**Background**

A regional education authority buys teaching equipment by tender for its technical colleges. It needs a four-axis desktop robot arm with a gripper, on which students program pick-and-place and pouring exercises. About 300 arms a year are wanted. It is a middle-priced product: cost counts, but the arm must survive students and be repairable.

**Goals**

- Lift 0.5 kg slowly with the arm stretched out, for some seconds at a time. Heavy loads are not held for long.
- Reach at least 400 mm from the base's turning axis to the fingertips.
- Grip objects up to 70 mm wide, including a full drink can (66 mm across, 122 mm high, 0.37 kg), and tip the can to pour.
- Turn at the base through at least 270°.
- Bear 11 N hung on the gripper close in, while it grips with full force, without lasting bend.
- Let college staff replace any drive with hand tools.

**Constraints**

- Power comes from an outside 12 V DC supply of 138 W, with a keyed four-pin connector.
- The colleges' controllers use a half-duplex TTL bus at 1 Mbit/s with three-pole plugs. Every drive must report position, load and temperature.
- The base is fixed to the bench with M4 screws. With its fixings it takes at most 170 × 170 mm, not counting cables.
- The arm weighs at most 1.3 kg without its supply, since it is carried between rooms.
- One switch on the arm cuts the power to all drives.
- It is used indoors, in dry classrooms.

The designer's answer:

**What a stretched arm asks of its drives**

The hard case is 0.5 kg at full stretch. The links settle at 170 mm from shoulder to elbow, 114 mm from there to the jaw axis, and 63 mm on to the middle of a gripped can. The load therefore hangs 347 mm from the shoulder: 0.5 × 9.81 × 0.347 = 1.70 N·m. The links beyond the shoulder weigh an estimated 0.47 kg with their centre about 0.19 m out, which adds about 0.87 N·m. The shoulder needs 2.57 N·m and the elbow, by the same sum, about 1.1 N·m.

The controller's bus decides the kind of drive. Plain hobby servos report nothing back. A bus servo with its own controller reports everything asked for and needs only three wires. The AX-12A gives 1.47 N·m at stall and about a third of that continuously.

One such servo can't lift the load at the shoulder; two on one axis give 2.94 N·m. A single larger drive would also do, but the colleges would then stock two kinds. At the elbow one servo would lift the load at three quarters of its stall torque. I use two there as well, which brings it under 40% and repeats the shoulder's joint. With one each for base, wrist and jaw, that makes seven alike.

**Getting to 400 mm without more torque**

From shoulder to fingertip the arm measures 395 mm. With the shoulder straight above the turning axis, that misses the target. Longer links would load a shoulder that has little to spare. So the shoulder stands on a brace that leans 50° from upright, 77 mm long, which sets it 59 mm forward. Reach becomes 454 mm at the same shoulder torque.

The price is tipping. The turntable has to resist about 3.2 N·m: the shoulder's 2.57, the 59 mm offset of load and links, and the turret's own weight.

The brace is two U-shaped pieces that overlap at a pivot. Holes on a 19 mm circle fix the lean at assembly. Four setting screws 9.5 mm from the pivot would carry 3.2 / (4 × 0.0095) = 84 N each even if friction gave nothing.

**A turntable on four balls**

A slewing bearing would take the tipping both ways, but it is dear for this product. Instead a 110 mm disc runs on four ball transfer units, and the base servo's horn centres it and holds it down.

The servo's body reaches 38.5 mm behind its axis. Centred, with one ball straight behind it, it would need a ball circle of at least 101 mm, and the units' 31 mm flanges would overhang the 114 mm box. Moving the axis 10 mm forward lets the servo fit inside an 82 mm circle.

The front ball is then 31 mm from the axis. At full load it bears 3.2 / 0.031 = 103 N, and the horn is pulled up with about 90 N once 12 N of weight is taken off. Turned 45°, the tipping edge is only 22 mm away and the pull rises to about 135 N. This is the design's weakest load path. If the horn lets go, the loaded arm tips over onto any hand on the bench, so a slewing bearing must replace the ball units after all and take this pull, with the lower brace screwed to its turning ring and no longer to the horn alone. The bearing's size has to be worked out, and it makes the base dearer.

The height from horn to balls varies from base to base. A turned spacer in nine grades, 0.1 mm apart, fills each gap.

**Joints that carry on both sides**

A horn alone would carry the arm's weight from one side of the servo. At shoulder, elbow and jaw, a U-bracket therefore spans the servo, screwed to the horn in front and running on an acetal bush behind. The paired servos stand 68 mm apart, which leaves 15 mm between their idler screws for the leads.

The wrist has only its horn. A load of 0.5 kg bends it with 0.5 × 9.81 × 0.107 = 0.52 N·m, plus the hand's own. The brief's 11 N, hung at the same place, bends it with 11 × 0.107 = 1.18 N·m. A lone horn keeps the forearm short but isn't settled: if the horn fails its load test, the wrist needs a bearing beside it.

**One finger stands, one swings**

Two geared fingers would centre the object but need a linkage. One fixed finger and one paddle on the jaw servo do the same work with fewer pieces; the object's centre shifts with its width.

At stall the jaw presses a can with 1.47 / 0.067 = 22 N. Two rubber faces then hold 0.5 kg at a friction of only 0.11. At the continuous torque they need 0.33.

The fixed finger is one of the most heavily stressed pieces. At its front screws, 22 N on an 80 mm lever acts on 18.2 × 2.5 mm of metal, giving 93 MPa. The alloy yields at about 195 MPa. In 1.5 mm sheet the stress would be 258 MPa, so this piece alone is 2.5 mm.

**Sheet metal for 300 arms a year**

Moulded or cast links would need tools that this volume hardly repays. Laser-cut, bent aluminium needs none. Bent pieces are 5052-H32, which takes an inside radius of one thickness; 6061-T6 may crack there, so it is kept for the flat disc and forearm plate. Most sheet is 1.5 mm. The base box and lower brace, through which the tipping moment passes, are 2 mm, and so are the two flat plates.

The upper arm is a channel with wings bent out of its own walls, so it needs no joined flanges. Whether the wings bear the servos at stall has to be shown by a load test. Small round pieces are turned from acetal, and the pads are cut from rubber sheet.

**Current through small plugs**

Seven stalled servos draw 7 × 1.5 = 10.5 A, or 126 W. The three-pole plugs carry 3 A, so no plug may feed more than two servos. A hub board under the box top splits the supply into four fused feeds. One goes to the base servo. The other three run in one loom to a splice in the channel and part there to shoulder, elbow, and wrist with jaw. Fuses guard against shorts; a stall is ended by the servo's own cut-out.

The loom leaves by the rear wall in a loop 225 mm long, which lets the base turn. Another loop beside the hand lets the wrist roll. Two rear holes open to the box's lower edge, so finished leads go in with their plugs on, and split grommets close round them.

**Building it and changing a servo**

The base is built first, and the spacer's grade is gauged on it. Four joint modules are assembled aside and screwed to the channel: the shoulder's first, with a 2 mm hex driver through the slots at the elbow's end, then the elbow's, with the driver's ball end held at a slant. Brace, forearm and gripper follow, and the finished arm is screwed down onto the base horn. Paired joints are swung by hand before their screws are tightened, and the difference in readings is stored so that the two servos don't fight.

A replaced servo needs the same swing and a new offset if it is one of a pair. At the joints with an idler it also needs a new washer, which is pressed onto its boss.

**Check against the brief**

The model below doesn't have the slewing bearing yet, and no arm should go to a college until it is in.

- 0.5 kg stretched out: missed until a slewing bearing holds the 3.2 N·m of tipping. On paper the shoulder lifts it slowly at 87% of its stall torque, but heating, voltage drop and the bending of the wrist's horn have still to be tested. Held continuously at full stretch, the shoulder carries hardly more than the arm itself.
- Reach: met, 454 mm against 400.
- Grip: met, opening to about 83 mm against 70. Pouring: the wrist's roll of ±150° is enough, but a full can asks more of the shoulder than it holds continuously, at full stretch 2.13 N·m against 0.98. Pours there must be short, or be done closer in, and their heating is to be tested.
- Base turn: met, 300° against 270°.
- 11 N with full grip: the fixed finger reaches 93 × 33 / 22 = 140 MPa, below yield. The wrist's horn, paddle, channel, brackets and base are to be tested, the base with its slewing bearing.
- Drives changed with hand tools: met, but a new base servo has to be gauged again and may need a spacer of another grade.
- Supply: met, 126 of 138 W with everything stalled, through a keyed four-pin socket.
- Bus and feedback: met by every servo.
- Footprint: met, 152 × 138 mm of the 170 × 170 allowed, with three tabs slotted for M4.
- Mass: about 1.05 kg by estimate with the ball units, to be weighed with the slewing bearing in their place. The limit of 1.3 kg leaves about 0.4 kg for that bearing and the brakes or springs, slip clutch and splash covers named below.
- One switch: met, on the rear wall, rated 16 A for the drives' 10.5 A. The arm can fold back over it, so the supply's own switch, 1.5 m away, is the second way to stop. That is too far for someone whose hand is caught, so every arm comes with a stop lead that plugs in between supply and arm with the same keyed four-pin connectors. It runs 1 m from the arm's socket to its button's box, where the supply plugs in; the way there, round the base, takes about 0.9 m. The latching button breaks the 12 V line and is rated 16 A DC, against the supply's full 11.5 A. The button's box is screwed to the bench's edge on the student's side, 600 mm from the turning axis and so 146 mm beyond the fingertips' reach. Like the supply, it lies outside the model.
- Cost: not costed. That has to be done for 300 arms a year, with the slewing bearing, the stop lead and the additions named below, before the tender.

Known weak spots remain. The servos have no brakes, so the arm sinks when power is cut, even onto a caught hand; shoulder and elbow each need a brake or a balancing spring, still to be sized. They are not sealed, so a spilled drink can ruin one, and pouring exercises call for splash covers. The balls mark the disc until the slewing bearing replaces them. A hard sideways push on the hand goes straight into the base servo's gears, until a slip clutch is added between horn and turntable.

design.py (build123d, millimetres) builds the pieces and their assembly, and ends with product, the parts list, where each made piece names the folder of its shop programs. Its other words: bodies: what moves as one, the first standing still; joins: how the copies of a body hold; joints: a tree, each at 0 in the pose drawn; after: joints that move first; loose: taken away before the rest moves; cables: drawn only; order: each copy with the way it comes from, and how far; show: about six seconds of the product at work; stands: false if it is held, hung or bolted down; mounted: what a wall, door or bench holds; prop: only held or worked on; yearly: how many are made in a year; spec: the ratings, loads, sizes and flows of such a product; drives: what moves each axis; tools: tool points with their payload. Part 1 of 2:

FILE: design.py
"""Desktop four-axis arm of bent aluminium brackets, driven by seven bus servos, holding a drink can."""

import math
from collections import defaultdict

from build123d import *


# Sheet; every bend has an inside radius of one thickness
T = 1.5
HEAVY = 2
PLATE = 2
CORNER = 2 * T
RELIEF = 0.5
LEAD_CHAMFER = 0.3
M2_HOLE, M3_HOLE = 2.4, 3.4
CLINCH_HOLE = 4.2
GRID = 8  # pitch of every servo and bracket pattern
CENTRE_HOLE = 8
SQUARE = [(a * GRID, b * GRID) for a in (-1, 1) for b in (-1, 1)]
HORN_HOLES = [(GRID, 0), (0, GRID), (-GRID, 0), (0, -GRID)]

# Servo: Dynamixel AX-12A, output axis along z, the case's middle at z = 0
SERVO_TOP, SERVO_END = 11.5, -38.5
SERVO_HALF, SERVO_CORE = 16, 12.5
PANEL_Z, PANEL_HALF, PANEL_END = 19, 10.5, -33
RAIL, FLANGE, FLANGE_HOLE = 5.5, 2, 2.2
FLANGE_Y = 13.5
FLANGE_X = [-6.5 - k * GRID for k in range(4)]
END_HOLE_X = -36
HORN_D, HORN_FACE, HORN_T = 22, 21, 4.5
SHAFT_D, SHAFT_FOOT = 8, 10
BOSS_Z, SEAM_Z = 20.5, 10
RAIL_SLIT = 0.8
CASE_SCREW, CASE_SCREW_AT = 3.4, (9, 10)
LAMP_WINDOW, LAMP_X = (4, 5), -27
HORN_NOTCHES = (0, 172, 188)
SOCKET_X, SOCKET_Y, SOCKET_Z = -18.5, 5.1, 14.3
NUT_T, NUT_POCKET = 1.6, 4  # the pockets take ISO 4032 M2 nuts

# Bus plug: Molex 5264, three poles at 2.5
PLUG_NOSE = (8.4, 3.2, 5)
PLUG_HEAD = (9.9, 3.9, 2.7)
HEADER = (9.9, 4.9, 6)
PLUG_GRIP = 0.03

# Power plugs: Molex Mini-Fit Jr, two rows at 4.2, with 13 A terminals; x from the header's mouth
FIT_PITCH, FIT_SILO, FIT_ENTRY, FIT_WALL = 4.2, 3.6, 9.6, 2.7
FIT_HEADER, FIT_PLUG, FIT_H = 12.8, 10, 9.6
FIT_ROWS, FIT_PIN_HOLE = (13.9, 19.4), 1.8
FIT_PEG_X, FIT_PEG_HOLE = 6.6, 3
INLET_WAYS, LOOM_WAYS = 2, 3

# Stop switch: snap-in rocker for a 19.2 x 12.9 cut-out, with 4.8 x 0.8 tabs
SWITCH_CUT, SWITCH_BODY, SWITCH_BEZEL, SWITCH_BARB = (19.2, 12.9), (19, 12.7, 11), (21, 15, 2), 0.6
ROCKER, ROCKER_WELL = (15, 10), 3
SWITCH_TAB, SWITCH_TAB_PITCH, RECEPTACLE = (0.8, 4.8, 6.5), 7, (3.4, 7.5, 16)

# Base
BOX, BOX_H = 114, 39
BOX_GAP = 0.5
WALL_PITCH, WALL_HOLE = 28.5, 9.5
GROMMET_D, GROMMET_BORE, GROMMET_LIP = 13.5, 5, 1.5
LEAD_SLOT = 5  # opens two rear holes to the lower edge, so that leads go in with their plugs on
TAB_W, TAB_REACH, TAB_SLOT, TAB_SLOT_AT = 12, 76, (11, 4.5), 68
AXIS_X = 10
BALL_D, BALL_CIRCLE = 15.875, 82
# Drop-in ball transfer unit of the 15 mm and 5/8 inch series: body 24, flange 31, ball 9.5 above the seat
BALL_TOP, CUP_FLANGE, CUP_H, CUP_CAP = 9.5, 31, 2.8, (17, 5.5)
CUP_D, CUP_DEPTH, CUP_HOLE = 24, 11.5, 24.5
DISC_Z = BOX_H + BALL_TOP
# The spacer comes in nine grades, 0.1 apart; this is the middle one. Each base takes the grade that fills its gap from horn to balls
SPACER_H = DISC_Z - (BOX_H - HEAVY - SERVO_HALF + HORN_FACE)
SPACER_GRADES, SPACER_STEP, SPACER_BORE = 9, 0.1, 4.8
PILOT_D, PILOT_H = CENTRE_HOLE - 0.4, 3.6  # centres disc and lower brace
DISC_D = 110

# Hub board, parts downward under the box top
HUB_SIZE, HUB_T, HUB_AT = (60, 34), 1.6, (22, 36)
HUB_HOLES = [(x, y) for x in (-3, 23) for y in (-10.5, 12.5)]
HUB_HOLE, STANDOFF_L = 3.2, 16
HUB_INLET, HUB_LOOM = (-HUB_SIZE[0] / 2, -8), (-HUB_SIZE[0] / 2, 6.5)
HUB_OUTLET = (23, -3.2)
HUB_SWITCH, WIRE_HOLE = [(x, -3.6) for x in (-3, 3)], 2.15

# Braces
BRACE_W, BRACE_SPAN, BRACE_PLAY = 30, 100, 0.3
PIVOT_H, BRACE_L = 33.5, 77
LEAN_CIRCLE, LEAN_OFFSET = 19, 25

# Brackets
PAIR_Y = 34
SIDE_W, SIDE_REACH, SIDE_LIP, SIDE_PLAY = 26, 7.5, 2.6, 0.15
END_FACE = SIDE_REACH - END_HOLE_X
SHORT_W, SHORT_REACH = 25, 28
WINDOW, WINDOW_X = (5, 10), 19.5
LEG_HOLE_X, WEB_HOLE_Z = 14.5, 14.5
WASHER_D, WASHER_T, WASHER_LEAD = 14, 1.6, 0.6
WASHER_BORE = SHAFT_D - 0.1  # pressed onto the servo's boss
BUSH_D, BUSH_FLANGE, BUSH_L, BUSH_HEAD = 7.6, 11, 2.4, 2.4
BUSH_SINK_D, BUSH_SINK = 6, 1.2

# Upper arm
UPPER_L = 170
CHANNEL_W, CHANNEL_H = 27, 28
CHANNEL_ENDS = (SHORT_REACH, UPPER_L - END_FACE)
CHANNEL_MID = sum(CHANNEL_ENDS) / 2
CHANNEL_PITCH, CHANNEL_HOLE = 24.5, 5
CHANNEL_HOLES = [CHANNEL_MID + (k - 1.5) * CHANNEL_PITCH for k in range(4)]
WING_Y, WING_SLOT = 56.5, (31, 3.5)  # the blade of a 2 mm hex driver passes the slots

# Forearm
WRIST_UP = -FLANGE_X[2]
WRIST_GAP, WRIST_SPACER_D = 3.5, 4.5
WRIST_X = SHORT_REACH + PLATE + WRIST_GAP + SERVO_HALF
PLUG_WINDOW, COUNTERSINK = (21.5, 14), 4.5  # passes the wrist servo's two plugs, and a fingertip

# Gripper, in the axes of its servo
FINGER_SEAT = FLANGE_Y + SIDE_REACH
FINGER_AT = FLANGE_X[1]
FINGER_W, FINGER_KNEE, FINGER_SLOPE, FINGER_RAMP, FINGER_TIP = 25, 51, 20, 46, 17
FINGER_T, FINGER_SPARE, TIP_HOLE_Z = 2.5, 15.5, 6
PAD_T, PAD_SQUEEZE = 1.5, 0.2
FINGER_PAD, PAD_RIVETS = (42, 24), (34, 12)
FINGER_PAD_T, PAD_SINK_D, PAD_SINK = 3, 4.5, 1.8  # the rivets' heads lie 0.8 below the rubber's face
RIVET_D, RIVET_HOLE, RIVET_HEAD = 2, 2.2, (3.5, 1.2)
RIVET_GRIP = FINGER_T + FINGER_PAD_T - PAD_SINK - PAD_SQUEEZE
JAW_WEB, JAW_CHEEK = 26, 9
PADDLE_ROOT, PADDLE_KNEE, PADDLE_KINK = 45, 34, 15
PADDLE_W, PADDLE_L, PADDLE_NECK, PADDLE_FLARE = 70, 74, 3, 10
PADDLE_WINDOW, PADDLE_WINDOW_AT = (7, 28), 15
PADDLE_PAD, PADDLE_PAD_AT = (44, 62), 48
CAN_D, CAN_H, CAN_ALONG, CAN_LID = 66, 122, 26.5, 54

YAW, LEAN, ARM, FORE, ROLL = -7, 40, 70, -3, 7
BASE_RANGE, SHOULDER_RANGE, ELBOW_RANGE, WRIST_RANGE = 150, 100, 110, 150
JAW_RANGE = [-15, 40]  # from 83 open to shut

# Drives
STALL, STALL_AMPS, SPEED, VOLTS = 1.47, 1.5, 354, 12
SUPPLY_AMPS = 11.5

# Leads, of UL1061 cores: 22 AWG is 1.3 across, 16 AWG is 2
LEAD_D = 2.8  # three of 22 AWG, twisted
LOOM_D = 4
SUPPLY_D = 4.5
WIRE_D = 2
SPLICE = (20, 6, 9)
HARNESS = (40, 15)

LOW = (Align.CENTER, Align.CENTER, Align.MIN)
HIGH = (Align.CENTER, Align.CENTER, Align.MAX)


def polar(length, angle):
    return Vector(length * math.cos(math.radians(angle)), length * math.sin(math.radians(angle)))


def strip(*corners, t=T):
    """The section of bent sheet whose middle runs through the corners."""
    line = [Vector(c) for c in corners]
    ways = [(b - a).normalized() for a, b in zip(line, line[1:])]
    normals = [Vector(-w.Y, w.X) for w in ways]
    mitres = [normals[0], *((a + b) / (1 + a.dot(b)) for a, b in zip(normals, normals[1:])), normals[-1]]
    left, right = ([p + m * (side * t / 2) for p, m in zip(line, mitres)] for side in (1, -1))
    with BuildSketch() as section:
        Polygon(*right, *left[::-1], align=None)
        for k in range(1, len(line) - 1):
            inner, outer = (left, right) if ways[k - 1].cross(ways[k]).Z > 0 else (right, left)
            fillet(section.vertices().sort_by_distance(inner[k])[0], t)
            fillet(section.vertices().sort_by_distance(outer[k])[0], 2 * t)
    return section.sketch


def u_section(web, tips, span, t=T):
    """A U with its web's outer face at x = web, its legs to x = tips, and span between them."""
    x, y = web + math.copysign(t / 2, tips - web), span / 2 + t / 2
    return strip((tips, -y), (x, -y), (x, y), (tips, y), t=t)


def bracket_face(corner_hole):
    with BuildSketch() as face:
        Circle(CENTRE_HOLE / 2)
        with Locations(HORN_HOLES):
            Circle(M2_HOLE / 2)
        if corner_hole:
            with Locations(SQUARE):
                Circle(corner_hole / 2)
    return face.sketch


BRACE_SCREWS = [Vector(), *[polar(LEAN_CIRCLE / 2, a + LEAN_OFFSET) for a in (90, 270)]]


def brace_leg(reach, nuts=()):
    """A brace's leg: a pivot hole, and eight holes that set the lean; some may take clinch nuts."""
    with BuildSketch() as leg:
        Circle(BRACE_W / 2)
        Rectangle(reach + T, BRACE_W, align=(Align.MIN, Align.CENTER))
        with Locations((0, 0), *[polar(LEAN_CIRCLE / 2, k * 90 + s * LEAN_OFFSET) for k in range(4) for s in (-1, 1)]):
            Circle(M3_HOLE / 2, mode=Mode.SUBTRACT)
        if nuts:
            with Locations(nuts):
                Circle(CLINCH_HOLE / 2, mode=Mode.SUBTRACT)
    return leg.sketch


def plug_nose(grip=0):
    """A bus plug's section, with the rib that keys it."""
    with BuildSketch() as nose:
        Rectangle(PLUG_NOSE[0] + grip, PLUG_NOSE[1] + grip)
        with Locations((PLUG_NOSE[0] / 4, PLUG_NOSE[1] / 2)):
            Rectangle(1, 0.7)
    return nose.sketch


WALLS = [Rot(0, 0, a) * Pos(BOX / 2, 0, BOX_H / 2) * Rot(0, 90, 0) for a in (0, 90, 180, 270)]
WALL_SPOTS = [WALLS[w] * Pos(0, k * WALL_PITCH) for w in (0, 1, 3) for k in (-1, 0, 1)]
SUPPLY_SPOT, LOOM_SPOT, SWITCH_SPOT = [WALLS[2] * Pos(0, k * WALL_PITCH) for k in (-1, 0, 1)]
BALL_SPOTS = [Pos(polar(BALL_CIRCLE / 2, a)) for a in (0, 90, 180, 270)]
HUB = Pos(*HUB_AT, BOX_H - STANDOFF_L) * Rot(180, 0, 0)


def make_base_box(seat=CUP_HOLE):
    t, corner = HEAVY, 2 * HEAVY
    flat = BOX - 2 * (corner + RELIEF)
    with BuildPart() as box:
        for plane in (Plane.XZ, Plane.YZ):
            extrude(plane * Rot(0, 0, 90) * u_section(BOX_H, 0, BOX - 2 * t, t), amount=flat / 2, both=True)
        for wall, width in zip(WALLS, 2 * [BOX - 2 * (t + BOX_GAP), BOX]):
            with BuildSketch(Plane(wall)):
                with Locations((BOX_H / 2, 0)):
                    Rectangle(BOX_H - corner - 2 * RELIEF, width, align=(Align.MAX, Align.CENTER))
            extrude(amount=-t)
        # Bench tabs at the front and both sides, slotted for M4
        for angle in (-90, 0, 90):
            turn = Rot(0, 0, angle)
            with Locations(turn * Pos(BOX / 2, 0, 0)):
                Box(2 * corner, TAB_W + 2 * t, corner + t, align=LOW, mode=Mode.SUBTRACT)
            extrude(turn * (Plane.XZ * strip((BOX / 2 - t / 2, 2 * corner), (BOX / 2 - t / 2, t / 2), (TAB_SLOT_AT, t / 2), t=t)), amount=TAB_W / 2, both=True)
            with BuildSketch(Plane(turn)):
                with Locations((TAB_SLOT_AT, 0)):
                    RectangleRounded(2 * (TAB_REACH - TAB_SLOT_AT), TAB_W, 3)
            extrude(amount=t)
            with BuildSketch(Plane(turn)):
                with Locations((TAB_SLOT_AT, 0)):
                    SlotOverall(*TAB_SLOT)
            extrude(amount=t, mode=Mode.SUBTRACT)
        with Locations(*WALL_SPOTS, SUPPLY_SPOT, LOOM_SPOT):
            Cylinder(WALL_HOLE / 2, 4 * t, mode=Mode.SUBTRACT)
        with Locations(SUPPLY_SPOT, LOOM_SPOT):
            Box(BOX_H, LEAD_SLOT, 4 * t, align=(Align.MIN, Align.CENTER, Align.CENTER), mode=Mode.SUBTRACT)
        with Locations(SWITCH_SPOT):
            Box(*SWITCH_CUT, 4 * t, mode=Mode.SUBTRACT)
        with Locations([spot * Pos(0, 0, BOX_H) for spot in BALL_SPOTS]):
            Hole(seat / 2, corner)
        with BuildSketch(Plane.XY.offset(BOX_H)):
            with Locations((AXIS_X + (PANEL_END + SERVO_TOP) / 2, 0)):
                RectangleRounded(SERVO_TOP - PANEL_END + 1, 2 * PANEL_HALF + 0.6, 1)
            with Locations((AXIS_X, 0)):
                Circle(HORN_D / 2 + 1.5)
            with Locations([(AXIS_X + FLANGE_X[2], s * FLANGE_Y) for s in (-1, 1)]):
                SlotCenterToCenter(2 * GRID, M2_HOLE)
            with Locations([(HUB_AT[0] + x, HUB_AT[1] - y) for x, y in HUB_HOLES]):
                Circle(CLINCH_HOLE / 2)
        extrude(amount=-t, mode=Mode.SUBTRACT)
    return box.part


def make_turntable_spacer():
    with BuildPart() as spacer:
        Cylinder(HORN_D / 2, SPACER_H, align=LOW)
        Cylinder(PILOT_D / 2, SPACER_H + PILOT_H, align=LOW)
        chamfer(spacer.edges().sort_by(Axis.Z)[-1], LEAD_CHAMFER)
        Hole(SPACER_BORE / 2)
        with Locations(HORN_HOLES):
            Hole(M2_HOLE / 2)
    return spacer.part


def make_disc():
    with BuildPart() as disc:
        Cylinder(DISC_D / 2, PLATE, align=LOW)
        extrude(bracket_face(0), amount=PLATE, mode=Mode.SUBTRACT)
    return disc.part


def make_lower_brace():
    with BuildPart() as brace:
        extrude(Plane.XZ * u_section(PIVOT_H, -BRACE_W / 2 - 1, BRACE_SPAN, HEAVY), amount=BRACE_W / 2, both=True)
        extrude(brace_leg(PIVOT_H), amount=BRACE_SPAN, both=True, mode=Mode.INTERSECT)
        extrude(Plane.YZ.offset(PIVOT_H) * bracket_face(0), amount=-HEAVY, mode=Mode.SUBTRACT)
    return brace.part


def make_upper_brace():
    reach = BRACE_L - END_FACE
    with BuildPart() as brace:
        extrude(Plane.XZ * u_section(reach, -BRACE_W / 2 - 1, BRACE_SPAN - 2 * (T + BRACE_PLAY)), amount=BRACE_W / 2, both=True)
        extrude(brace_leg(reach, BRACE_SCREWS), amount=BRACE_SPAN, both=True, mode=Mode.INTERSECT)
        with BuildSketch(Plane.YZ.offset(reach)):
            with Locations([(0, s * (PAIR_Y - GRID)) for s in (-1, 1)]):
                with GridLocations(2 * GRID, GRID, 2, 5):
                    Circle(M3_HOLE / 2)
            with GridLocations(2 * GRID, 0, 2, 1):
                Circle(M3_HOLE / 2)
        extrude(amount=-T, mode=Mode.SUBTRACT)
    return brace.part


def make_side_bracket():
    """Fits over a servo's end or side; its face lies at x = 0."""
    with BuildPart() as bracket:
        extrude(Plane.XZ * u_section(0, SIDE_REACH + SIDE_LIP, 2 * (SERVO_HALF + SIDE_PLAY)), amount=SIDE_W / 2, both=True)
        fillet(bracket.edges().filter_by(Axis.Z).group_by(Axis.X)[-1], 2)
        with Locations([(SIDE_REACH, s * GRID) for s in (-1, 1)]):
            Hole(M2_HOLE / 2)
        extrude(Plane.YZ * bracket_face(CLINCH_HOLE), amount=T, mode=Mode.SUBTRACT)
    return bracket.part


def make_short_bracket():
    """Spans a servo from horn to idler."""
    with BuildPart() as bracket:
        extrude(Plane.XZ * u_section(SHORT_REACH, -SHORT_W / 2 - 1, 2 * HORN_FACE), amount=SHORT_W / 2, both=True)
        with BuildSketch():
            Circle(SHORT_W / 2)
            Rectangle(SHORT_REACH + T, SHORT_W, align=(Align.MIN, Align.CENTER))
            add(bracket_face(0), mode=Mode.SUBTRACT)
            with Locations((WINDOW_X, 0)):
                RectangleRounded(*WINDOW, 0.8, mode=Mode.SUBTRACT)
            with Locations([(LEG_HOLE_X, s * GRID) for s in (-1, 1)]):
                Circle(M2_HOLE / 2, mode=Mode.SUBTRACT)
        extrude(amount=2 * HORN_FACE, both=True, mode=Mode.INTERSECT)
        with BuildSketch(Plane.YZ.offset(SHORT_REACH)):
            add(bracket_face(CLINCH_HOLE))
            with GridLocations(2 * GRID, 2 * WEB_HOLE_Z, 2, 2):
                Circle(M3_HOLE / 2)
        extrude(amount=-T, mode=Mode.SUBTRACT)
    return bracket.part


def make_channel():
    """The upper arm: a U, open below, with four slotted wings bent out of its walls."""
    half, wall = CHANNEL_H / 2, CHANNEL_W / 2 - T / 2
    root = CHANNEL_W / 2 + T + 2 * RELIEF
    with BuildPart() as channel:
        extrude(Plane.YZ.offset(CHANNEL_MID) * Rot(0, 0, 90) * u_section(half, -half, CHANNEL_W - 2 * T), amount=CHANNEL_MID - CHANNEL_ENDS[0] - CORNER, both=True)
        for end, inward in zip(CHANNEL_ENDS, (1, -1)):
            for side in (-1, 1):
                x = end + inward * T / 2
                bend = strip((x + inward * 2 * CORNER, side * wall), (x, side * wall), (x, side * (root + 1)))
                extrude(Plane.XY.offset(-half) * bend, amount=CHANNEL_H - CORNER - RELIEF, dir=(0, 0, 1))
                with BuildSketch(Plane.YZ.offset(end)) as wing:
                    with Locations((side * (root + WING_Y) / 2, 0)):
                        Rectangle(WING_Y - root, CHANNEL_H)
                    fillet(wing.vertices().group_by(Axis.X)[-1 if side > 0 else 0], 1.5)
                    with Locations([(side * (PAIR_Y + 2), s * GRID) for s in (-1, 1)]):
                        SlotOverall(*WING_SLOT, mode=Mode.SUBTRACT)
                extrude(amount=inward * T)
        with Locations([(x, 0, half) for x in CHANNEL_HOLES]):
            Hole(CHANNEL_HOLE / 2, T)
        with Locations([Pos(x, 0, 0) * Rot(90, 0, 0) for x in CHANNEL_HOLES]):
            Cylinder(CHANNEL_HOLE / 2, 2 * CHANNEL_W, mode=Mode.SUBTRACT)
    return channel.part


WRIST_HOLES = [(a * FLANGE_Y, b * GRID) for a in (-1, 1) for b in (-1, 1)]
PAIR_HOLES = [(s * PAIR_Y + a, b) for s in (-1, 1) for a, b in SQUARE]


def make_forearm_plate():
    """Ties the elbow's two brackets together; z = 0 is the face toward them."""
    with BuildPart() as plate:
        with BuildSketch():
            RectangleRounded(2 * WING_Y, CHANNEL_H, 2)
            with Locations(PAIR_HOLES):
                Circle(M3_HOLE / 2, mode=Mode.SUBTRACT)
            RectangleRounded(*PLUG_WINDOW, 1, mode=Mode.SUBTRACT)
        extrude(amount=PLATE)
        with Locations([Pos(x, y) * Rot(180, 0, 0) for x, y in WRIST_HOLES]):
            CounterSinkHole(M2_HOLE / 2, COUNTERSINK / 2, counter_sink_angle=90)
    return plate.part


def make_wrist_spacer():
    with BuildPart() as spacer:
        Cylinder(WRIST_SPACER_D / 2, WRIST_GAP, align=LOW)
        Hole(M2_HOLE / 2)
    return spacer.part


def make_idler_washer():
    """Its chamfer leads the bracket's back leg over it."""
    with BuildPart() as washer:
        Cylinder(WASHER_D / 2, WASHER_T, align=LOW)
        chamfer(washer.edges().sort_by(Axis.Z)[-1], WASHER_LEAD)
        Hole(WASHER_BORE / 2)
    return washer.part


def make_idler_bush():
    """The bracket's back leg turns on its shank; z = 0 bears on the servo's boss."""
    with BuildPart() as bush:
        Cylinder(BUSH_D / 2, BUSH_L, align=LOW)
        chamfer(bush.edges().sort_by(Axis.Z)[0], LEAD_CHAMFER)
        with Locations((0, 0, BUSH_L)):
            Cylinder(BUSH_FLANGE / 2, BUSH_HEAD, align=LOW)
        chamfer(bush.edges().sort_by(Axis.Z)[-1], LEAD_CHAMFER)
        with Locations((0, 0, BUSH_L + BUSH_HEAD)):
            CounterBoreHole(M3_HOLE / 2, BUSH_SINK_D / 2, BUSH_SINK)
    return bush.part


# The finger's ramp and the paddle's blade: x along them from the knee, z toward the can, z = 0 on the face that takes the pad
KNEE = Vector(FINGER_KNEE, FINGER_SEAT + FINGER_T / 2)
RAMP = Pos(KNEE) * Rot(0, 0, -FINGER_SLOPE) * Rot(90, 0, 0) * Pos(0, 0, FINGER_T / 2)
BLADE = Pos(SHORT_REACH + T / 2, PADDLE_KNEE) * Rot(0, 0, 90 + PADDLE_KINK) * Rot(-90, 0, 0) * Pos(0, 0, T / 2)
PAD_HOLES = [(a * PAD_RIVETS[0] / 2, b * PAD_RIVETS[1] / 2) for a in (-1, 1) for b in (-1, 1)]
FINGER_PAD_SPOT = RAMP * Pos(FINGER_RAMP / 2, 0)


def make_fixed_finger():
    """Bears the jaw's 22 N at stall and the payload, 80 from its screws."""
    toe = KNEE + polar(FINGER_RAMP, -FINGER_SLOPE)
    with BuildPart() as finger:
        extrude(strip((FINGER_AT - SIDE_W / 2, KNEE.Y), KNEE, toe, toe + Vector(FINGER_TIP, 0), t=FINGER_T), amount=FINGER_W / 2, both=True)
        ends = finger.edges().filter_by(Axis.Y).group_by(Axis.X)
        fillet(ends[0] + ends[-1], 1.5)
        with BuildSketch(Plane.XZ):
            with Locations((FINGER_AT, 0), (FINGER_SPARE, 0)):
                with Locations(SQUARE):
                    Circle(M3_HOLE / 2)
            with Locations([(toe.X + FINGER_TIP / 2, s * TIP_HOLE_Z) for s in (-1, 1)]):
                Circle(M3_HOLE / 2)
        extrude(amount=-2 * FINGER_SEAT, mode=Mode.SUBTRACT)
        with Locations([FINGER_PAD_SPOT * Pos(p) for p in PAD_HOLES]):
            Cylinder(RIVET_HOLE / 2, 4 * FINGER_T, mode=Mode.SUBTRACT)
    return finger.part


def make_finger_pad():
    with BuildPart() as pad:
        with BuildSketch():
            RectangleRounded(*FINGER_PAD, 2)
        extrude(amount=FINGER_PAD_T)
        with Locations([(x, y, FINGER_PAD_T) for x, y in PAD_HOLES]):
            CounterBoreHole(RIVET_HOLE / 2, PAD_SINK_D / 2, PAD_SINK)
    return pad.part


def make_jaw_bracket():
    """Like the short bracket, but its web lies to one side of the axis."""
    nose, heel = SHORT_W / 2, SHORT_REACH - CORNER - 1
    cheek = Vector(JAW_CHEEK, JAW_WEB)
    front = polar(nose, math.degrees(math.atan2(JAW_WEB, JAW_CHEEK) + math.acos(nose / cheek.length)))
    back = polar(nose, -math.degrees(math.acos(nose / heel)))
    with BuildPart() as bracket:
        extrude(Plane.XZ * u_section(SHORT_REACH, -nose - 1, 2 * HORN_FACE), amount=JAW_WEB + 1, both=True)
        with BuildSketch() as leg:
            with BuildLine():
                Polyline(back, (heel, 0), (SHORT_REACH + T, 0), (SHORT_REACH + T, JAW_WEB), cheek, front)
                ThreePointArc(front, (-nose, 0), back)
            make_face()
            fillet(leg.vertices().sort_by_distance(cheek)[0], 12)
            add(bracket_face(0), mode=Mode.SUBTRACT)
        extrude(amount=2 * HORN_FACE, both=True, mode=Mode.INTERSECT)
        with BuildSketch(Plane.YZ.offset(SHORT_REACH)):
            with Locations([(JAW_WEB / 2 + a, b) for a, b in SQUARE]):
                Circle(CLINCH_HOLE / 2)
        extrude(amount=-T, mode=Mode.SUBTRACT)
    return bracket.part


def make_paddle():
    """The moving finger, in the jaw bracket's axes."""
    knee = Vector(SHORT_REACH + T / 2, PADDLE_KNEE)
    edge = [(PADDLE_NECK, PADDLE_ROOT / 2), (PADDLE_FLARE, PADDLE_W / 2), (PADDLE_L, PADDLE_W / 2)]
    with BuildPart() as paddle:
        extrude(strip((knee.X, 0), knee, knee + polar(PADDLE_NECK, 90 + PADDLE_KINK)), amount=PADDLE_ROOT / 2, both=True)
        with BuildSketch(Plane(BLADE)) as blade:
            Polygon(*[(x, -y) for x, y in edge], *edge[::-1], align=None)
            fillet(blade.vertices().filter_by_position(Axis.X, PADDLE_FLARE, PADDLE_L), 3)
            with Locations((PADDLE_WINDOW_AT, 0)):
                RectangleRounded(*PADDLE_WINDOW, 1, mode=Mode.SUBTRACT)
        extrude(amount=-T)
        with BuildSketch(Plane.YZ.offset(SHORT_REACH)):
            with Locations([(JAW_WEB / 2 + a, b) for a, b in SQUARE]):
                Circle(M3_HOLE / 2)
        extrude(amount=T, mode=Mode.SUBTRACT)
    return paddle.part


def make_paddle_pad():
    with BuildPart() as pad:
        with BuildSketch():
            RectangleRounded(*PADDLE_PAD, 3)
        extrude(amount=PAD_T)
    return pad.part


def make_hub_board():
    with BuildPart() as board:
        with BuildSketch():
            Rectangle(*HUB_SIZE)
            with Locations(HUB_HOLES):
                Circle(HUB_HOLE / 2, mode=Mode.SUBTRACT)
            with Locations(HUB_SWITCH):
                Circle(WIRE_HOLE / 2, mode=Mode.SUBTRACT)
            for (x, y), ways in ((HUB_INLET, INLET_WAYS), (HUB_LOOM, LOOM_WAYS)):
                with Locations([(x + row, y) for row in FIT_ROWS]):
                    with GridLocations(0, FIT_PITCH, 1, ways):
                        Circle(FIT_PIN_HOLE / 2, mode=Mode.SUBTRACT)
                with Locations((x + FIT_PEG_X, y)):
                    with GridLocations(0, 2 * FIT_PITCH, 1, ways - 1):
                        Circle(FIT_PEG_HOLE / 2, mode=Mode.SUBTRACT)
        extrude(amount=HUB_T)
    return board.part


# Bought parts
SIDE_POCKETS = [Pos(x, s * FLANGE_Y) * Rot(0, 0, s * 90) for x in FLANGE_X for s in (-1, 1)]
END_POCKETS = [Pos(END_HOLE_X, s * GRID) * Rot(0, 0, 180) for s in (-1, 1)]
FACES = [Location(), Rot(180, 0, 0)]
SOCKETS = [Rot(180, 0, 0) * Pos(SOCKET_X, s * SOCKET_Y, SOCKET_Z) * Rot(0, 0, 90) for s in (-1, 1)]


def make_servo_case():
    length, middle = SERVO_TOP - SERVO_END, (SERVO_TOP + SERVO_END) / 2
    rail = [(3, SERVO_CORE), (-2.5, SERVO_HALF), (SERVO_END + 3.5, SERVO_HALF), (SERVO_END, SERVO_CORE)]
    pockets = [face * pocket for face in FACES for pocket in SIDE_POCKETS + END_POCKETS]
    with BuildPart() as case:
        with BuildSketch():
            with Locations((middle, 0)):
                RectangleRounded(length, 2 * SERVO_CORE, 2)
        extrude(amount=SERVO_HALF, both=True)
        # Seams of the three shells
        with BuildSketch(Plane.XY.offset(-SEAM_Z), Plane.XY.offset(SEAM_Z)):
            with Locations((middle, 0)):
                Rectangle(length + 2, 2 * SERVO_HALF)
                RectangleRounded(length - 0.6, 2 * SERVO_CORE - 0.6, 1.7, mode=Mode.SUBTRACT)
        extrude(amount=0.15, both=True, mode=Mode.SUBTRACT)
        for face in FACES:
            with BuildSketch(Plane(face).offset(SERVO_HALF)):
                Polygon(*rail, *[(x, -y) for x, y in rail[::-1]], align=None)
            extrude(amount=-RAIL)
            with BuildSketch(Plane(face).offset(SERVO_HALF)):
                with Locations(((PANEL_END + SERVO_TOP) / 2, 0)):
                    RectangleRounded(SERVO_TOP - PANEL_END, 2 * PANEL_HALF, 2)
                if face is FACES[0]:
                    Circle(HORN_D / 2 + 0.5, mode=Mode.SUBTRACT)
                    with Locations((GRID, 0)):
                        Rectangle(3.5 * GRID, 2 * SERVO_HALF, mode=Mode.SUBTRACT)
                else:
                    with Locations((SOCKET_X, 0)):
                        Rectangle(5.5, 2 * SERVO_HALF, mode=Mode.SUBTRACT)
            extrude(amount=PANEL_Z - SERVO_HALF)
        # Flange holes, and the pockets that the nuts snap into
        with Locations([p * Pos(0, 0, SERVO_HALF) for p in pockets]):
            Cylinder(FLANGE_HOLE / 2, FLANGE, align=HIGH, mode=Mode.SUBTRACT)
        with Locations([p * Pos(0.6, 0, SERVO_HALF - FLANGE) for p in pockets]):
            Box(6, NUT_POCKET, NUT_T + 0.1, align=HIGH, mode=Mode.SUBTRACT)
        with Locations([p * Pos(0.8, 0, SERVO_HALF - FLANGE) for p in pockets]):
            Box(4, 2.4, RAIL - FLANGE, align=HIGH, mode=Mode.SUBTRACT)
        # Slits part each rail into four nut bosses
        with Locations([face * Pos(x + GRID / 2, s * SERVO_HALF, SERVO_HALF) for face in FACES for x in FLANGE_X[1:] for s in (-1, 1)]):
            Box(RAIL_SLIT, 2 * (SERVO_HALF - SERVO_CORE), RAIL, align=HIGH, mode=Mode.SUBTRACT)
        # Case screws, sunk in the corners beside the horn
        with Locations([(CASE_SCREW_AT[0], s * CASE_SCREW_AT[1], SERVO_HALF) for s in (-1, 1)]):
            Hole(CASE_SCREW / 2, 1.5)
            with Locations((0, 0, -0.3)):
                Cylinder(CASE_SCREW / 2 - 0.3, 1.2, align=HIGH)
                for turn in (0, 90):
                    Box(1.8, 0.4, 0.6, rotation=(0, 0, turn), align=HIGH, mode=Mode.SUBTRACT)
        # Label recess and output bore in front; lamp window, idler boss and two bus sockets behind
        with Locations((LAMP_X, 0, -PANEL_Z)):
            Box(*LAMP_WINDOW, 0.3, align=LOW, mode=Mode.SUBTRACT)
        with Locations((-21.5, 0, PANEL_Z)):
            Box(7, 17, 0.2, align=HIGH, mode=Mode.SUBTRACT)
        with Locations((0, 0, SHAFT_FOOT)):
            Cylinder(SHAFT_D / 2 + 0.03, SERVO_HALF, align=LOW, mode=Mode.SUBTRACT)
        with Locations((0, 0, -BOSS_Z)):
            Cylinder(SHAFT_D / 2, BOSS_Z - SERVO_HALF, align=LOW)
            chamfer(case.edges().sort_by(Axis.Z)[0], LEAD_CHAMFER)
            Cylinder(1.5, 9, align=LOW, mode=Mode.SUBTRACT)
        with Locations((SOCKET_X, 0, -SOCKET_Z)):
            Box(5.5, 2 * PANEL_HALF, 3, align=HIGH, mode=Mode.SUBTRACT)
        for socket in SOCKETS:
            extrude(socket * plug_nose(), amount=-PLUG_NOSE[2], mode=Mode.SUBTRACT)
    return case.part


def make_servo_horn():
    with BuildPart() as horn:
        with Locations((0, 0, HORN_FACE)):
            Cylinder(HORN_D / 2, HORN_T, align=HIGH)
            chamfer(horn.edges().sort_by(Axis.Z)[-1], 0.3)
            Cylinder(SHAFT_D / 2, HORN_FACE - SHAFT_FOOT, align=HIGH)
            Hole(3.2, 2)
            with Locations(HORN_HOLES):
                Hole(1, HORN_T)
        with Locations((0, 0, HORN_FACE - 2)):
            Cylinder(2.5, 1.6, align=LOW)
        with Locations((0, 0, HORN_FACE), Pos(0, 0, HORN_FACE) * Rot(0, 0, 90)):
            Box(3, 0.7, 1.4, align=HIGH, mode=Mode.SUBTRACT)
        # Notches in the rim, by which mid travel is found
        with Locations([Rot(0, 0, a) * Pos(HORN_D / 2, 0, HORN_FACE) for a in HORN_NOTCHES]):
            Box(1, 0.8, HORN_T, align=HIGH, mode=Mode.SUBTRACT)
    return horn.part


PAN_HEADS = {2: (4, 1.6), 3: (5.6, 2.4)}


def make_pan_screw(d, length):
    across, high = PAN_HEADS[d]
    with BuildPart() as screw:
        Cylinder(across / 2, high, align=LOW)
        fillet(screw.edges().sort_by(Axis.Z)[-1], 0.55 * high)
        Cylinder(d / 2, length, align=HIGH)
        chamfer(screw.edges().sort_by(Axis.Z)[0], 0.12 * d)
        with Locations((0, 0, high), Pos(0, 0, high) * Rot(0, 0, 90)):
            Box(d, 0.22 * d, 0.6 * high, align=HIGH, mode=Mode.SUBTRACT)
    return screw.part


def make_wing_screw():
    """ISO 7380-2 M3 x 6: a button head with its own washer, for a 2 mm hex driver."""
    with BuildPart() as screw:
        with BuildSketch(Plane.XZ):
            with BuildLine():
                Polyline((2.6, 0.7), (3.45, 0.55), (3.45, 0), (1.5, 0), (1.5, -5.64), (1.14, -6), (0, -6), (0, 1.65), (1.3, 1.65))
                RadiusArc((1.3, 1.65), (2.6, 0.7), 3.4)
            make_face()
        revolve(axis=Axis.Z)
        with BuildSketch(Plane.XY.offset(1.65)):
            RegularPolygon(1, 6, major_radius=False)
        extrude(amount=-1.1, mode=Mode.SUBTRACT)
    return screw.part


def make_countersunk_screw():
    with BuildPart() as screw:
        Cone(1, COUNTERSINK / 2, COUNTERSINK / 2 - 1, align=HIGH)
        Cylinder(1, 10, align=HIGH)
        with BuildSketch():
            RegularPolygon(0.65, 6, major_radius=False)
        extrude(amount=-0.8, mode=Mode.SUBTRACT)
    return screw.part


def make_pocket_nut():
    with BuildPart() as nut:
        with BuildSketch():
            RegularPolygon(NUT_POCKET / 2, 6, major_radius=False)
        extrude(amount=NUT_T)
        Hole(1)
    return nut.part


def make_rivet():
    shank, (head, high) = RIVET_D / 2, RIVET_HEAD
    with BuildPart() as rivet:
        with BuildSketch(Plane.XZ):
            with BuildLine():
                RadiusArc((0, high), (head / 2, 0), RIVET_D)
                Polyline((head / 2, 0), (shank, 0), (shank, -RIVET_GRIP), (head / 2, -RIVET_GRIP))
                RadiusArc((head / 2, -RIVET_GRIP), (0, -RIVET_GRIP - high), RIVET_D)
                Line((0, -RIVET_GRIP - high), (0, high))
            make_face()
        revolve(axis=Axis.Z)
    return rivet.part


def make_clinch_nut():
    with BuildPart() as nut:
        Cylinder(3.15, 1.5, align=LOW)
        Cylinder(CLINCH_HOLE / 2, 0.9, align=HIGH)
        Hole(1.5)
    return nut.part


def make_standoff():
    with BuildPart() as standoff:
        Cylinder(CLINCH_HOLE / 2, STANDOFF_L, align=LOW)
        Hole(1.5)
    return standoff.part


BALL_Z = BALL_TOP - BALL_D / 2


def make_ball_cup():
    """A pressed cup that holds the bed of small balls, with a conical cap crimped round its flange."""
    with BuildPart() as cup:
        Cylinder(CUP_FLANGE / 2, CUP_H, align=LOW)
        fillet(cup.edges().sort_by(Axis.Z)[-1], 1.5)
        with Locations((0, 0, CUP_H)):
            Cone(CUP_D / 2, CUP_CAP[0] / 2, CUP_CAP[1] - CUP_H, align=LOW)
        Cylinder(CUP_D / 2, CUP_DEPTH, align=HIGH)
        fillet(cup.edges().sort_by(Axis.Z)[0], 6)
        with Locations((0, 0, BALL_Z)):
            Sphere(BALL_D / 2, mode=Mode.SUBTRACT)
    return cup.part


def make_ball():
    with BuildPart() as ball:
        Sphere(BALL_D / 2)
    return ball.part


def make_grommet(split=False):
    """Its inner lip is a cone, which leads it into the wall's hole. A split one opens to go round a lead."""
    bore, hole, lip = GROMMET_BORE / 2, WALL_HOLE / 2, GROMMET_D / 2
    with BuildPart() as grommet:
        with BuildSketch(Plane.XZ) as section:
            Polygon((bore, GROMMET_LIP), (bore, -HEAVY - GROMMET_LIP), (hole - 0.3, -HEAVY - GROMMET_LIP), (hole + 0.8, -HEAVY), (hole, -HEAVY), (hole, 0), (lip, 0), (lip, GROMMET_LIP), align=None)
            fillet(section.vertices().group_by(Axis.Y)[-1], 1.2)
        revolve(axis=Axis.Z)
        if split:
            Box(GROMMET_D, 0.2, GROMMET_D, align=(Align.MAX, Align.CENTER, Align.CENTER), mode=Mode.SUBTRACT)
    return grommet.part


def make_bus_plug():
    with BuildPart() as plug:
        Box(*PLUG_HEAD, align=LOW)
        extrude(plug_nose(PLUG_GRIP), amount=-PLUG_NOSE[2])
    return plug.part


def make_bus_header():
    with BuildPart() as header:
        Box(*HEADER, align=LOW)
        extrude(Pos(0, 0, HEADER[2]) * plug_nose(), amount=-PLUG_NOSE[2], mode=Mode.SUBTRACT)
    return header.part


def fit_silos(ways, grip=0):
    """The silos of a Mini-Fit plug, one of them bevelled as its key."""
    with BuildSketch(Plane.YZ) as silos:
        with Locations((0, FIT_H / 2)):
            with GridLocations(FIT_PITCH, FIT_PITCH, ways, 2):
                Rectangle(FIT_SILO + grip, FIT_SILO + grip)
        chamfer(silos.vertices().group_by(Axis.Y)[0].sort_by(Axis.X)[:2], 0.9)
    return silos.sketch


def make_fit_header(ways):
    with BuildPart() as header:
        Box(FIT_HEADER, (ways - 1) * FIT_PITCH + 2 * FIT_WALL, FIT_H, align=(Align.MIN, Align.CENTER, Align.MIN))
        extrude(fit_silos(ways), amount=FIT_ENTRY, mode=Mode.SUBTRACT)
    return header.part


def make_fit_plug(ways):
    with BuildPart() as plug:
        Box(FIT_PLUG, (ways - 1) * FIT_PITCH + 2 * FIT_WALL, FIT_H, align=(Align.MAX, Align.CENTER, Align.MIN))
        extrude(fit_silos(ways, PLUG_GRIP), amount=FIT_ENTRY)
    return plug.part


def make_harness_socket():
    """The supply lead's outer end: a keyed four-pin DC socket, two pins to a pole."""
    length, across = HARNESS
    with BuildPart() as socket:
        Cylinder(across / 2, length - 12, align=LOW)
        with Locations((0, 0, length - 12)):
            Cone(across / 2 - 1.5, SUPPLY_D / 2 + 1.5, 12, align=LOW)
        with BuildSketch():
            Circle(5.1)
            Circle(4.3, mode=Mode.SUBTRACT)
            with Locations((0, 4)):
                Rectangle(2.2, 2)
            with Locations((-2.1, 1.2), (2.1, 1.2), (-1.6, -2), (1.6, -2)):
                Circle(0.75)
        extrude(amount=8, mode=Mode.SUBTRACT)
    return socket.part


SWITCH_TABS = [Pos(s * SWITCH_TAB_PITCH / 2, 0, -SWITCH_BODY[2]) for s in (-1, 1)]


def make_stop_switch():
    """The wall lies between its bezel and two barbs; z = 0 is the wall's outer face."""
    end = SWITCH_BODY[0] / 2
    with BuildPart() as switch:
        Box(*SWITCH_BEZEL, align=LOW)
        Box(*SWITCH_BODY, align=HIGH)
        with BuildSketch(Plane.XZ):
            Polygon((end, -HEAVY), (end, -HEAVY - 5), (end + SWITCH_BARB, -HEAVY), align=None)
            mirror(about=Plane.YZ)
        extrude(amount=3, both=True)
        with Locations(SWITCH_TABS):
            Box(*SWITCH_TAB, align=HIGH)
        with Locations((0, 0, SWITCH_BEZEL[2])):
            Box(*ROCKER, ROCKER_WELL, align=HIGH, mode=Mode.SUBTRACT)
    return switch.part


def make_stop_rocker():
    x = ROCKER[0] / 2
    with BuildPart() as rocker:
        with BuildSketch(Plane.XZ):
            Polygon((-x, -ROCKER_WELL), (x, -ROCKER_WELL), (x, 0.5), (0, 1), (-x, 3), align=None)
        extrude(amount=ROCKER[1] / 2, both=True)
    return rocker.part


def make_switch_plug():
    with BuildPart() as receptacle:
        Box(*RECEPTACLE, align=HIGH)
        Box(SWITCH_TAB[0] - PLUG_GRIP, SWITCH_TAB[1] - PLUG_GRIP, SWITCH_TAB[2] + 0.5, align=HIGH, mode=Mode.SUBTRACT)
    return receptacle.part


def make_loom_splice():
    length, wide, high = SPLICE
    with BuildPart() as sleeve:
        with BuildSketch(Plane.YZ):
            SlotOverall(high, wide, rotation=90)
        extrude(amount=length / 2, both=True)
    return sleeve.part


def make_tie(wide, high):
    """A 2.5 mm cable tie drawn round a bundle of that size."""
    with BuildPart() as tie:
        with BuildSketch():
            RectangleRounded(wide + 1.6, high + 1.6, 1.1)
            with Locations((0, high / 2)):
                Rectangle(4, 4, align=(Align.CENTER, Align.MIN))
            RectangleRounded(wide, high, 0.3, mode=Mode.SUBTRACT)
        extrude(amount=1.25, both=True)
    return tie.part


def make_can():
    """A 355 ml drink can, its lid at z = 0."""
    r = CAN_D / 2
    with BuildPart() as can:
        with BuildSketch(Plane.XZ):
            Polygon((0, -3), (25, -3), (25.5, 0), (27, 0), (27, -4), (r, -15), (r, 8 - CAN_H), (25, -CAN_H), (23, -CAN_H), (14, 7 - CAN_H), (0, 9 - CAN_H), align=None)
        revolve(axis=Axis.Z)
        with BuildSketch(Plane.XY):
            with Locations((0, -12)):
                Ellipse(11, 8)
        extrude(amount=-14, mode=Mode.SUBTRACT)
    return can.part


# The links, x along each and z up
UPRIGHT, LYING = Rot(0, -90, 0), Rot(90, 0, 0)
TURRET = Pos(AXIS_X, 0, DISC_Z) * Rot(0, 0, YAW)
PIVOT = TURRET * Pos(0, 0, PLATE + PIVOT_H)
BRACE = PIVOT * Rot(0, -LEAN, 0)
SHOULDER = BRACE * Pos(BRACE_L, 0, 0)
UPPER = SHOULDER * Rot(0, LEAN - ARM, 0)
ELBOW = UPPER * Pos(UPPER_L, 0, 0)
FOREARM = ELBOW * Rot(0, ARM - FORE, 0)
ACROSS = Rot(0, 90, 0) * Rot(0, 0, 90)
FORE_PLATE = FOREARM * Pos(SHORT_REACH, 0, 0) * ACROSS
BASE_SERVO = Pos(AXIS_X, 0, BOX_H - HEAVY - SERVO_HALF)
WRIST_SERVO = FOREARM * Pos(WRIST_X, 0, WRIST_UP) * Rot(0, 90, 0) * Rot(0, 0, 180)
HAND = FOREARM * Pos(WRIST_X + HORN_FACE, 0, WRIST_UP) * Rot(ROLL, 0, 0)
GRIP_SERVO = HAND * Pos(END_FACE, 0, 0) * LYING
PAIR = [Pos(0, s * PAIR_Y, 0) * Rot(-s * 90, 0, 0) for s in (-1, 1)]

# The can lies against the fixed finger's pad, and the jaw is closed on it
CAN_OFF = CAN_D / 2 - PAD_SQUEEZE
CAN_AT = (RAMP * Pos(CAN_ALONG, 0, FINGER_PAD_T + CAN_OFF)).position
CAN_HEIGHT = (SHORT_REACH + T / 2) * math.cos(math.radians(PADDLE_KINK)) + PADDLE_KNEE * math.sin(math.radians(PADDLE_KINK)) - T / 2 - PAD_T - CAN_OFF
JAW = GRIP_SERVO * Rot(0, 0, math.degrees(math.atan2(CAN_AT.Y, CAN_AT.X) - math.acos(CAN_HEIGHT / CAN_AT.length)) - PADDLE_KINK)

places, bodies, joins = defaultdict(list), defaultdict(list), []
for link in ("base", "turret", "upper arm", "forearm", "hand", "jaw", "can"):
    bodies[link] = []


def at(place, x=0, y=0, z=0):
    return [round(v, 3) for v in (place * Pos(x, y, z)).position]


def way(place, x=0, y=0, z=1):
    return [round(v, 6) for v in (place * Pos(x, y, z)).position - place.position]


def copies(piece, body, *spots):
    """Enters copies of a piece, and gives their names."""
    names = [f"{piece}-{len(places[piece]) + k + 1}" for k in range(len(spots))]
    places[piece] += spots
    bodies[body] += names
    return names


def put(piece, body, spots, local=(0, 0, 1), travel=20, join=None):
    """A step: copies come in along one of their own axes."""
    names = copies(piece, body, *spots)
    joins.extend([name, *join] for name in names if join)
    return {"put": names, "from": way(spots[0], *local), "travel": travel}


def last(piece):
    return f"{piece}-{len(places[piece])}"


def built(name, steps, direction, travel):
    """Steps that are done aside, and the step that brings the result in."""
    return [{"group": name, "steps": steps}, {"put": [f"@{name}"], "from": direction, "travel": travel}]


def servo(case, horn, case_body, horn_body, pockets):
    """A servo, with nuts in the pockets that are used."""
    steps = [{"put": copies("Servo case", case_body, case) + copies("Servo horn", horn_body, horn)}]
    return steps + [put("Pocket nut", case_body, [case * p * Pos(0, 0, SERVO_HALF - FLANGE - NUT_T)], (1, 0, 0), 8) for p in pockets]


def with_nuts(piece, body, place, face):
    """A bracket with four clinch nuts pressed in from inside."""
    return [put(piece, body, [place]), put("Clinch nut", body, [face * Pos(p) for p in SQUARE], travel=5, join=(last(piece), "press"))]


def flange_screws(body, bracket):
    """Four screws through a side bracket's legs."""
    return [put("Flange screw", body, [bracket * face * Pos(SIDE_REACH, s * GRID, SERVO_HALF + SIDE_PLAY + T) for s in (-1, 1)], travel=10) for face in FACES]


def side_bracket(name, body, place):
    return built(name, with_nuts("Side bracket", body, place, place * Pos(T, 0, 0) * ACROSS), way(place, -1, 0, 0), 20) + flange_screws(body, place)


def yoke(name, piece, case, horn, case_body, horn_body, offset=0):
    """A bracket that spans a servo: screwed to the horn, and running on an idler bush behind."""
    back = case * FACES[1]
    return [
        put("Idler washer", case_body, [back * Pos(0, 0, PANEL_Z)], travel=8, join=(last("Servo case"), "press")),
        *built(name, with_nuts(piece, horn_body, horn, horn * Pos(SHORT_REACH - T, offset, 0) * Rot(0, -90, 0)), way(horn, 1, 0, 0), 45),
        put("Horn screw", horn_body, [horn * Pos(x, y, HORN_FACE + T) for x, y in HORN_HOLES], travel=10),
        put("Idler bush", case_body, [back * Pos(0, 0, BOSS_Z)], travel=8),
        put("Idler screw", case_body, [back * Pos(0, 0, BOSS_Z + BUSH_L + BUSH_HEAD - BUSH_SINK)], travel=14),
    ]


END_NUTS = [face * p for face in FACES for p in END_POCKETS]


def joint_module(name, case, horn, case_body, horn_body):
    """One of the four like halves of shoulder and elbow."""
    steps = servo(case, horn, case_body, horn_body, END_NUTS)
    steps += side_bracket(f"{name} foot", case_body, case * Pos(-END_FACE, 0, 0))
    return steps + yoke(f"{name} yoke", "Short bracket", case, horn, case_body, horn_body)


def joint_pair(name, case, horn, case_body, horn_body, direction):
    """Two halves on one axis. Their screws are drawn tight after the joint has been swung through its range by hand,
    and the difference between their two readings is then stored as the pair's offset, so that they don't work against each other."""
    return [step for side, half in zip(("near", "far"), PAIR) for step in built(f"{side} {name}", joint_module(f"{side} {name}", case * half, horn * half, case_body, horn_body), direction, 60)]


def wing_screws(face):
    return put("Wing screw", "upper arm", [face * Pos(p) for p in PAIR_HOLES], travel=10)


# Screws into steel nuts get thread locker; screws in or next to a servo's plastic have a nylon patch

# Base
BASE_POCKETS = [SIDE_POCKETS[k] for k in (2, 3, 6, 7)]
INLET, LOOM, OUTLET = [HUB * Pos(*spot, HUB_T) for spot in (HUB_INLET, HUB_LOOM, HUB_OUTLET)]
order = [put("Base box", "base", [Location()])]
order.append(put("Standoff", "base", [HUB * Pos(x, y, -STANDOFF_L) for x, y in HUB_HOLES], (0, 0, -1), join=("Base box-1", "press")))
order += [put("Grommet", "base", [spot], travel=8) for spot in WALL_SPOTS]
for spot in BALL_SPOTS:
    unit = copies("Ball cup", "base", spot * Pos(0, 0, BOX_H)) + copies("Ball", "base", spot * Pos(0, 0, BOX_H + BALL_Z))
    order.append({"put": unit, "from": [0, 0, 1], "travel": 15})
switch = copies("Stop switch", "base", SWITCH_SPOT) + copies("Stop rocker", "base", SWITCH_SPOT * Pos(0, 0, SWITCH_BEZEL[2]))
order.append({"put": switch, "from": way(SWITCH_SPOT), "travel": 25})
joins.append(["Stop switch-1", "Base box-1", "snap"])
order += built("base servo", servo(BASE_SERVO, BASE_SERVO * Rot(0, 0, YAW), "base", "turret", BASE_POCKETS), [0, 0, -1], 50)
order.append(put("Flange screw", "base", [BASE_SERVO * p * Pos(0, 0, SERVO_HALF + HEAVY) for p in BASE_POCKETS], travel=10))
hub = [put("Hub board", "base", [HUB])]
hub += [put(piece, "base", [spot], join=("Hub board-1", "solder")) for piece, spot in (("Inlet header", INLET), ("Loom header", LOOM), ("Bus header", OUTLET))]
order += built("hub", hub, [0, 0, -1], 40)
order.append(put("Bracket screw", "base", [HUB * Pos(x, y, HUB_T) for x, y in HUB_HOLES], travel=10))

# Turntable: the disc lies on the balls, and the horn centres it and holds it down
order.append(put("Turntable spacer", "turret", [TURRET * Pos(0, 0, -SPACER_H)]))
order.append(put("Disc", "turret", [TURRET]))

# Upper arm, shoulder and elbow
arm = [put("Channel", "upper arm", [UPPER])]

arm += joint_pair("shoulder", SHOULDER, UPPER, "turret", "upper arm", way(UPPER, -1, 0, 0))
arm.append(wing_screws(UPPER * Pos(CHANNEL_ENDS[0] + T, 0, 0) * ACROSS))
arm += joint_pair("elbow", ELBOW, FOREARM, "upper arm", "forearm", way(UPPER, 1, 0, 0))
arm.append(wing_screws(UPPER * Pos(CHANNEL_ENDS[1] - T, 0, 0) * Rot(0, 0, 180) * ACROSS))
BRACE_SIDES = [[BRACE * Pos(p.X, side * BRACE_SPAN / 2, p.Y) * Rot(-side * 90, 0, 0) for p in BRACE_SCREWS] for side in (-1, 1)]
brace = [put("Upper brace", "turret", [BRACE * LYING])]
brace += [put("Clinch nut", "turret", [p * FACES[1] * Pos(0, 0, T + BRACE_PLAY) for p in spots], travel=5, join=("Upper brace-1", "press")) for spots in BRACE_SIDES]
arm += built("upper brace", brace, way(BRACE, -1, 0, 0), 20)
arm.append(put("Bracket screw", "turret", [SHOULDER * Pos(-END_FACE - T, y, z) * UPRIGHT for y, z in PAIR_HOLES], travel=10))

# Forearm
fore = servo(WRIST_SERVO, WRIST_SERVO * Rot(0, 0, ROLL), "forearm", "hand", [FACES[1] * p for p in BASE_POCKETS])
fore.append(put("Wrist spacer", "forearm", [FORE_PLATE * Pos(x, y, PLATE) for x, y in WRIST_HOLES], (0, 0, -1)))
fore.append(put("Forearm plate", "forearm", [FORE_PLATE], (0, 0, -1)))
fore.append(put("Wrist screw", "forearm", [FORE_PLATE * Pos(p) * FACES[1] for p in WRIST_HOLES]))
arm += built("forearm", fore, way(FOREARM, 1, 0, 0), 30)
arm.append(put("Bracket screw", "forearm", [FORE_PLATE * Pos(x, y, PLATE) for x, y in PAIR_HOLES], travel=10))

# Gripper
WRIST_BRACKET = GRIP_SERVO * Pos(-END_FACE, 0, 0)
FINGER_BRACKET = GRIP_SERVO * Pos(FINGER_AT, FINGER_SEAT, 0) * Rot(0, 0, -90)
arm.append(put("Side bracket", "hand", [WRIST_BRACKET], (1, 0, 0)))
arm.append(put("Horn screw", "hand", [HAND * Pos(T, 0, 0) * ACROSS * Pos(p) for p in HORN_HOLES], travel=10))
grip = servo(GRIP_SERVO, JAW, "hand", "jaw", END_NUTS + [face * SIDE_POCKETS[k] for face, used in zip(FACES, ((1, 5), (0, 4))) for k in used])
grip += side_bracket("finger seat", "hand", FINGER_BRACKET)
grip += yoke("jaw yoke", "Jaw bracket", GRIP_SERVO, JAW, "hand", "jaw", JAW_WEB / 2)
finger = [put("Fixed finger", "hand", [GRIP_SERVO]), put("Finger pad", "hand", [GRIP_SERVO * FINGER_PAD_SPOT], join=("Fixed finger-1", "glue"))]
finger.append(put("Pad rivet", "hand", [GRIP_SERVO * FINGER_PAD_SPOT * Pos(x, y, -FINGER_T) * FACES[1] for x, y in PAD_HOLES], travel=10))
grip += built("finger", finger, way(GRIP_SERVO, 0, 1, 0), 20)
grip.append(put("Bracket screw", "hand", [FINGER_BRACKET * Pos(-FINGER_T, a, b) * UPRIGHT for a, b in SQUARE], travel=10))
paddle = [put("Paddle", "jaw", [JAW]), put("Paddle pad", "jaw", [JAW * BLADE * Pos(PADDLE_PAD_AT, 0)], join=("Paddle-1", "glue"))]
grip += built("paddle", paddle, way(JAW, 1, 0, 0), 20)
grip.append(put("Bracket screw", "jaw", [JAW * Pos(SHORT_REACH + T, JAW_WEB / 2, 0) * ACROSS * Pos(p) for p in SQUARE], travel=10))
arm += built("gripper", grip, way(HAND, 1, 0, 0), 30)
arm += flange_screws("hand", WRIST_BRACKET)

# With the arm lying on the bench, the lower brace is bolted on at its lean: a pivot screw and two setting screws on each side
arm.append(put("Lower brace", "turret", [PIVOT * Rot(0, 90, 0) * LYING], (1, 0, 0), 40))
arm += [put("Brace screw", "turret", [p * Pos(0, 0, HEAVY) for p in spots], travel=10) for spots in BRACE_SIDES]
order += built("arm", arm, [0, 0, 1], 20)
order.append(put("Turntable screw", "turret", [TURRET * Pos(x, y, PLATE + HEAVY) for x, y in HORN_HOLES]))


def socket(servo_number, k):
    return places["Servo case"][servo_number - 1] * SOCKETS[k]


def plug_in(piece, body, spot, mate, *moves):
    """A plug goes in last, on its finished lead, and holds by friction; moves lead from its seat into the open."""
    joins.append([*copies(piece, body, spot), mate, "press"])
    order.append({"put": [last(piece)], "path": [[round(v, 3) for v in move] for move in moves]})


# Plugs: the servo, its sockets in use, how far a plug draws back, and the way into the open from there
DOWN, SHOULDER_UP, ELBOW_UP, FOREARM_UP = Vector(0, 0, -30), *[Vector(way(link)) * 30 for link in (SHOULDER, ELBOW, FOREARM)]
for number, body, used, back, out in ((1, "base", (0,), 8, DOWN), (2, "turret", (0,), 10, SHOULDER_UP), (2, "turret", (1,), 10, -SHOULDER_UP), (3, "turret", (0,), 10, -SHOULDER_UP),
                                      (4, "upper arm", (0,), 10, ELBOW_UP), (4, "upper arm", (1,), 10, -ELBOW_UP), (5, "upper arm", (1,), 10, ELBOW_UP),
                                      (6, "forearm", (0, 1), 18, FOREARM_UP), (7, "hand", (0,), 10, Vector(way(HAND, 0, 30, 0)))):
    for k in used:
        plug_in("Bus plug", body, socket(number, k), f"Servo case-{number}", way(socket(number, k), z=back), out)
plug_in("Bus plug", "base", OUTLET * Pos(0, 0, HEADER[2]), "Bus header-1", DOWN)
plug_in("Inlet plug", "base", INLET, "Inlet header-1", way(INLET, -FIT_ENTRY - 2, 0, 0), DOWN)
plug_in("Loom plug", "base", LOOM, "Loom header-1", way(LOOM, -FIT_ENTRY - 2, 0, 0), DOWN)
for tab in SWITCH_TABS:
    plug_in("Switch plug", "base", SWITCH_SPOT * tab, "Stop switch-1", way(SWITCH_SPOT, z=-8), (0, -15, 0), DOWN)

# Leads
WORLD, REAR = Location(), Pos(-BOX / 2, 0, BOX_H / 2)
HARNESS_END = Pos(-125, 8, HARNESS[1] / 2) * Rot(0, 0, 25)
DATA_END = HARNESS_END * Pos(-30, 30, (PLUG_HEAD[1] - HARNESS[1]) / 2) * Rot(0, 90, 0) * Rot(0, 0, 90)
CHANNEL_WALL, TIE_Z = T - CHANNEL_W / 2, (SPLICE[2] - CHANNEL_H) / 2 + 0.5
SPLICE_AT = UPPER * Pos(CHANNEL_HOLES[2], CHANNEL_WALL + SPLICE[1] / 2, TIE_Z)
# The loop is 225 long from the grommet to its second tie, to go round the braces at either end of the base's turn
LOOP_WAY = (((-76, 4, 24), 155, 25), ((-92, 22, 39), 100, 35), ((-89, 46, 53), 70, 20), ((-69, 67, 60), 13, 13))  # place, heading, slope
LOOP = [Pos(point) * Rot(0, 0, heading) * Rot(0, -slope, 0) for point, heading, slope in LOOP_WAY]
LOOP_TIES = [("base", LOOP[2]), ("turret", TURRET * Pos(-14, 0, 75.5) * Rot(0, -20, 0))]


def via(body, place, point, direction):
    return [body, at(place, *point), way(place, *Vector(direction).normalized())]


def out_of(body, socket, direction=(0, 0, 1)):
    """Where a lead leaves a bus plug; a servo's back is grooved so that it can also leave sideways."""
    return via(body, socket, (0, 0, PLUG_HEAD[2] + (0 if direction[2] else LEAD_D / 2)), direction)


def into(body, socket, direction=(0, 0, -1)):
    """Where a lead ends in a bus plug."""
    return out_of(body, socket, direction)


def through_wall(spot, sign):
    """Through a rear grommet and the tie behind it, outward (1) or inward (-1)."""
    return [via("base", spot, (0, 0, z), (0, 0, sign)) for z in (-7, 2)][::sign]


def tail(end, z):
    """Where a lead leaves the splice's near (-1) or far (1) end."""
    return via("upper arm", SPLICE_AT, (end * SPLICE[0] / 2, 0, z), (end, 0, 0))
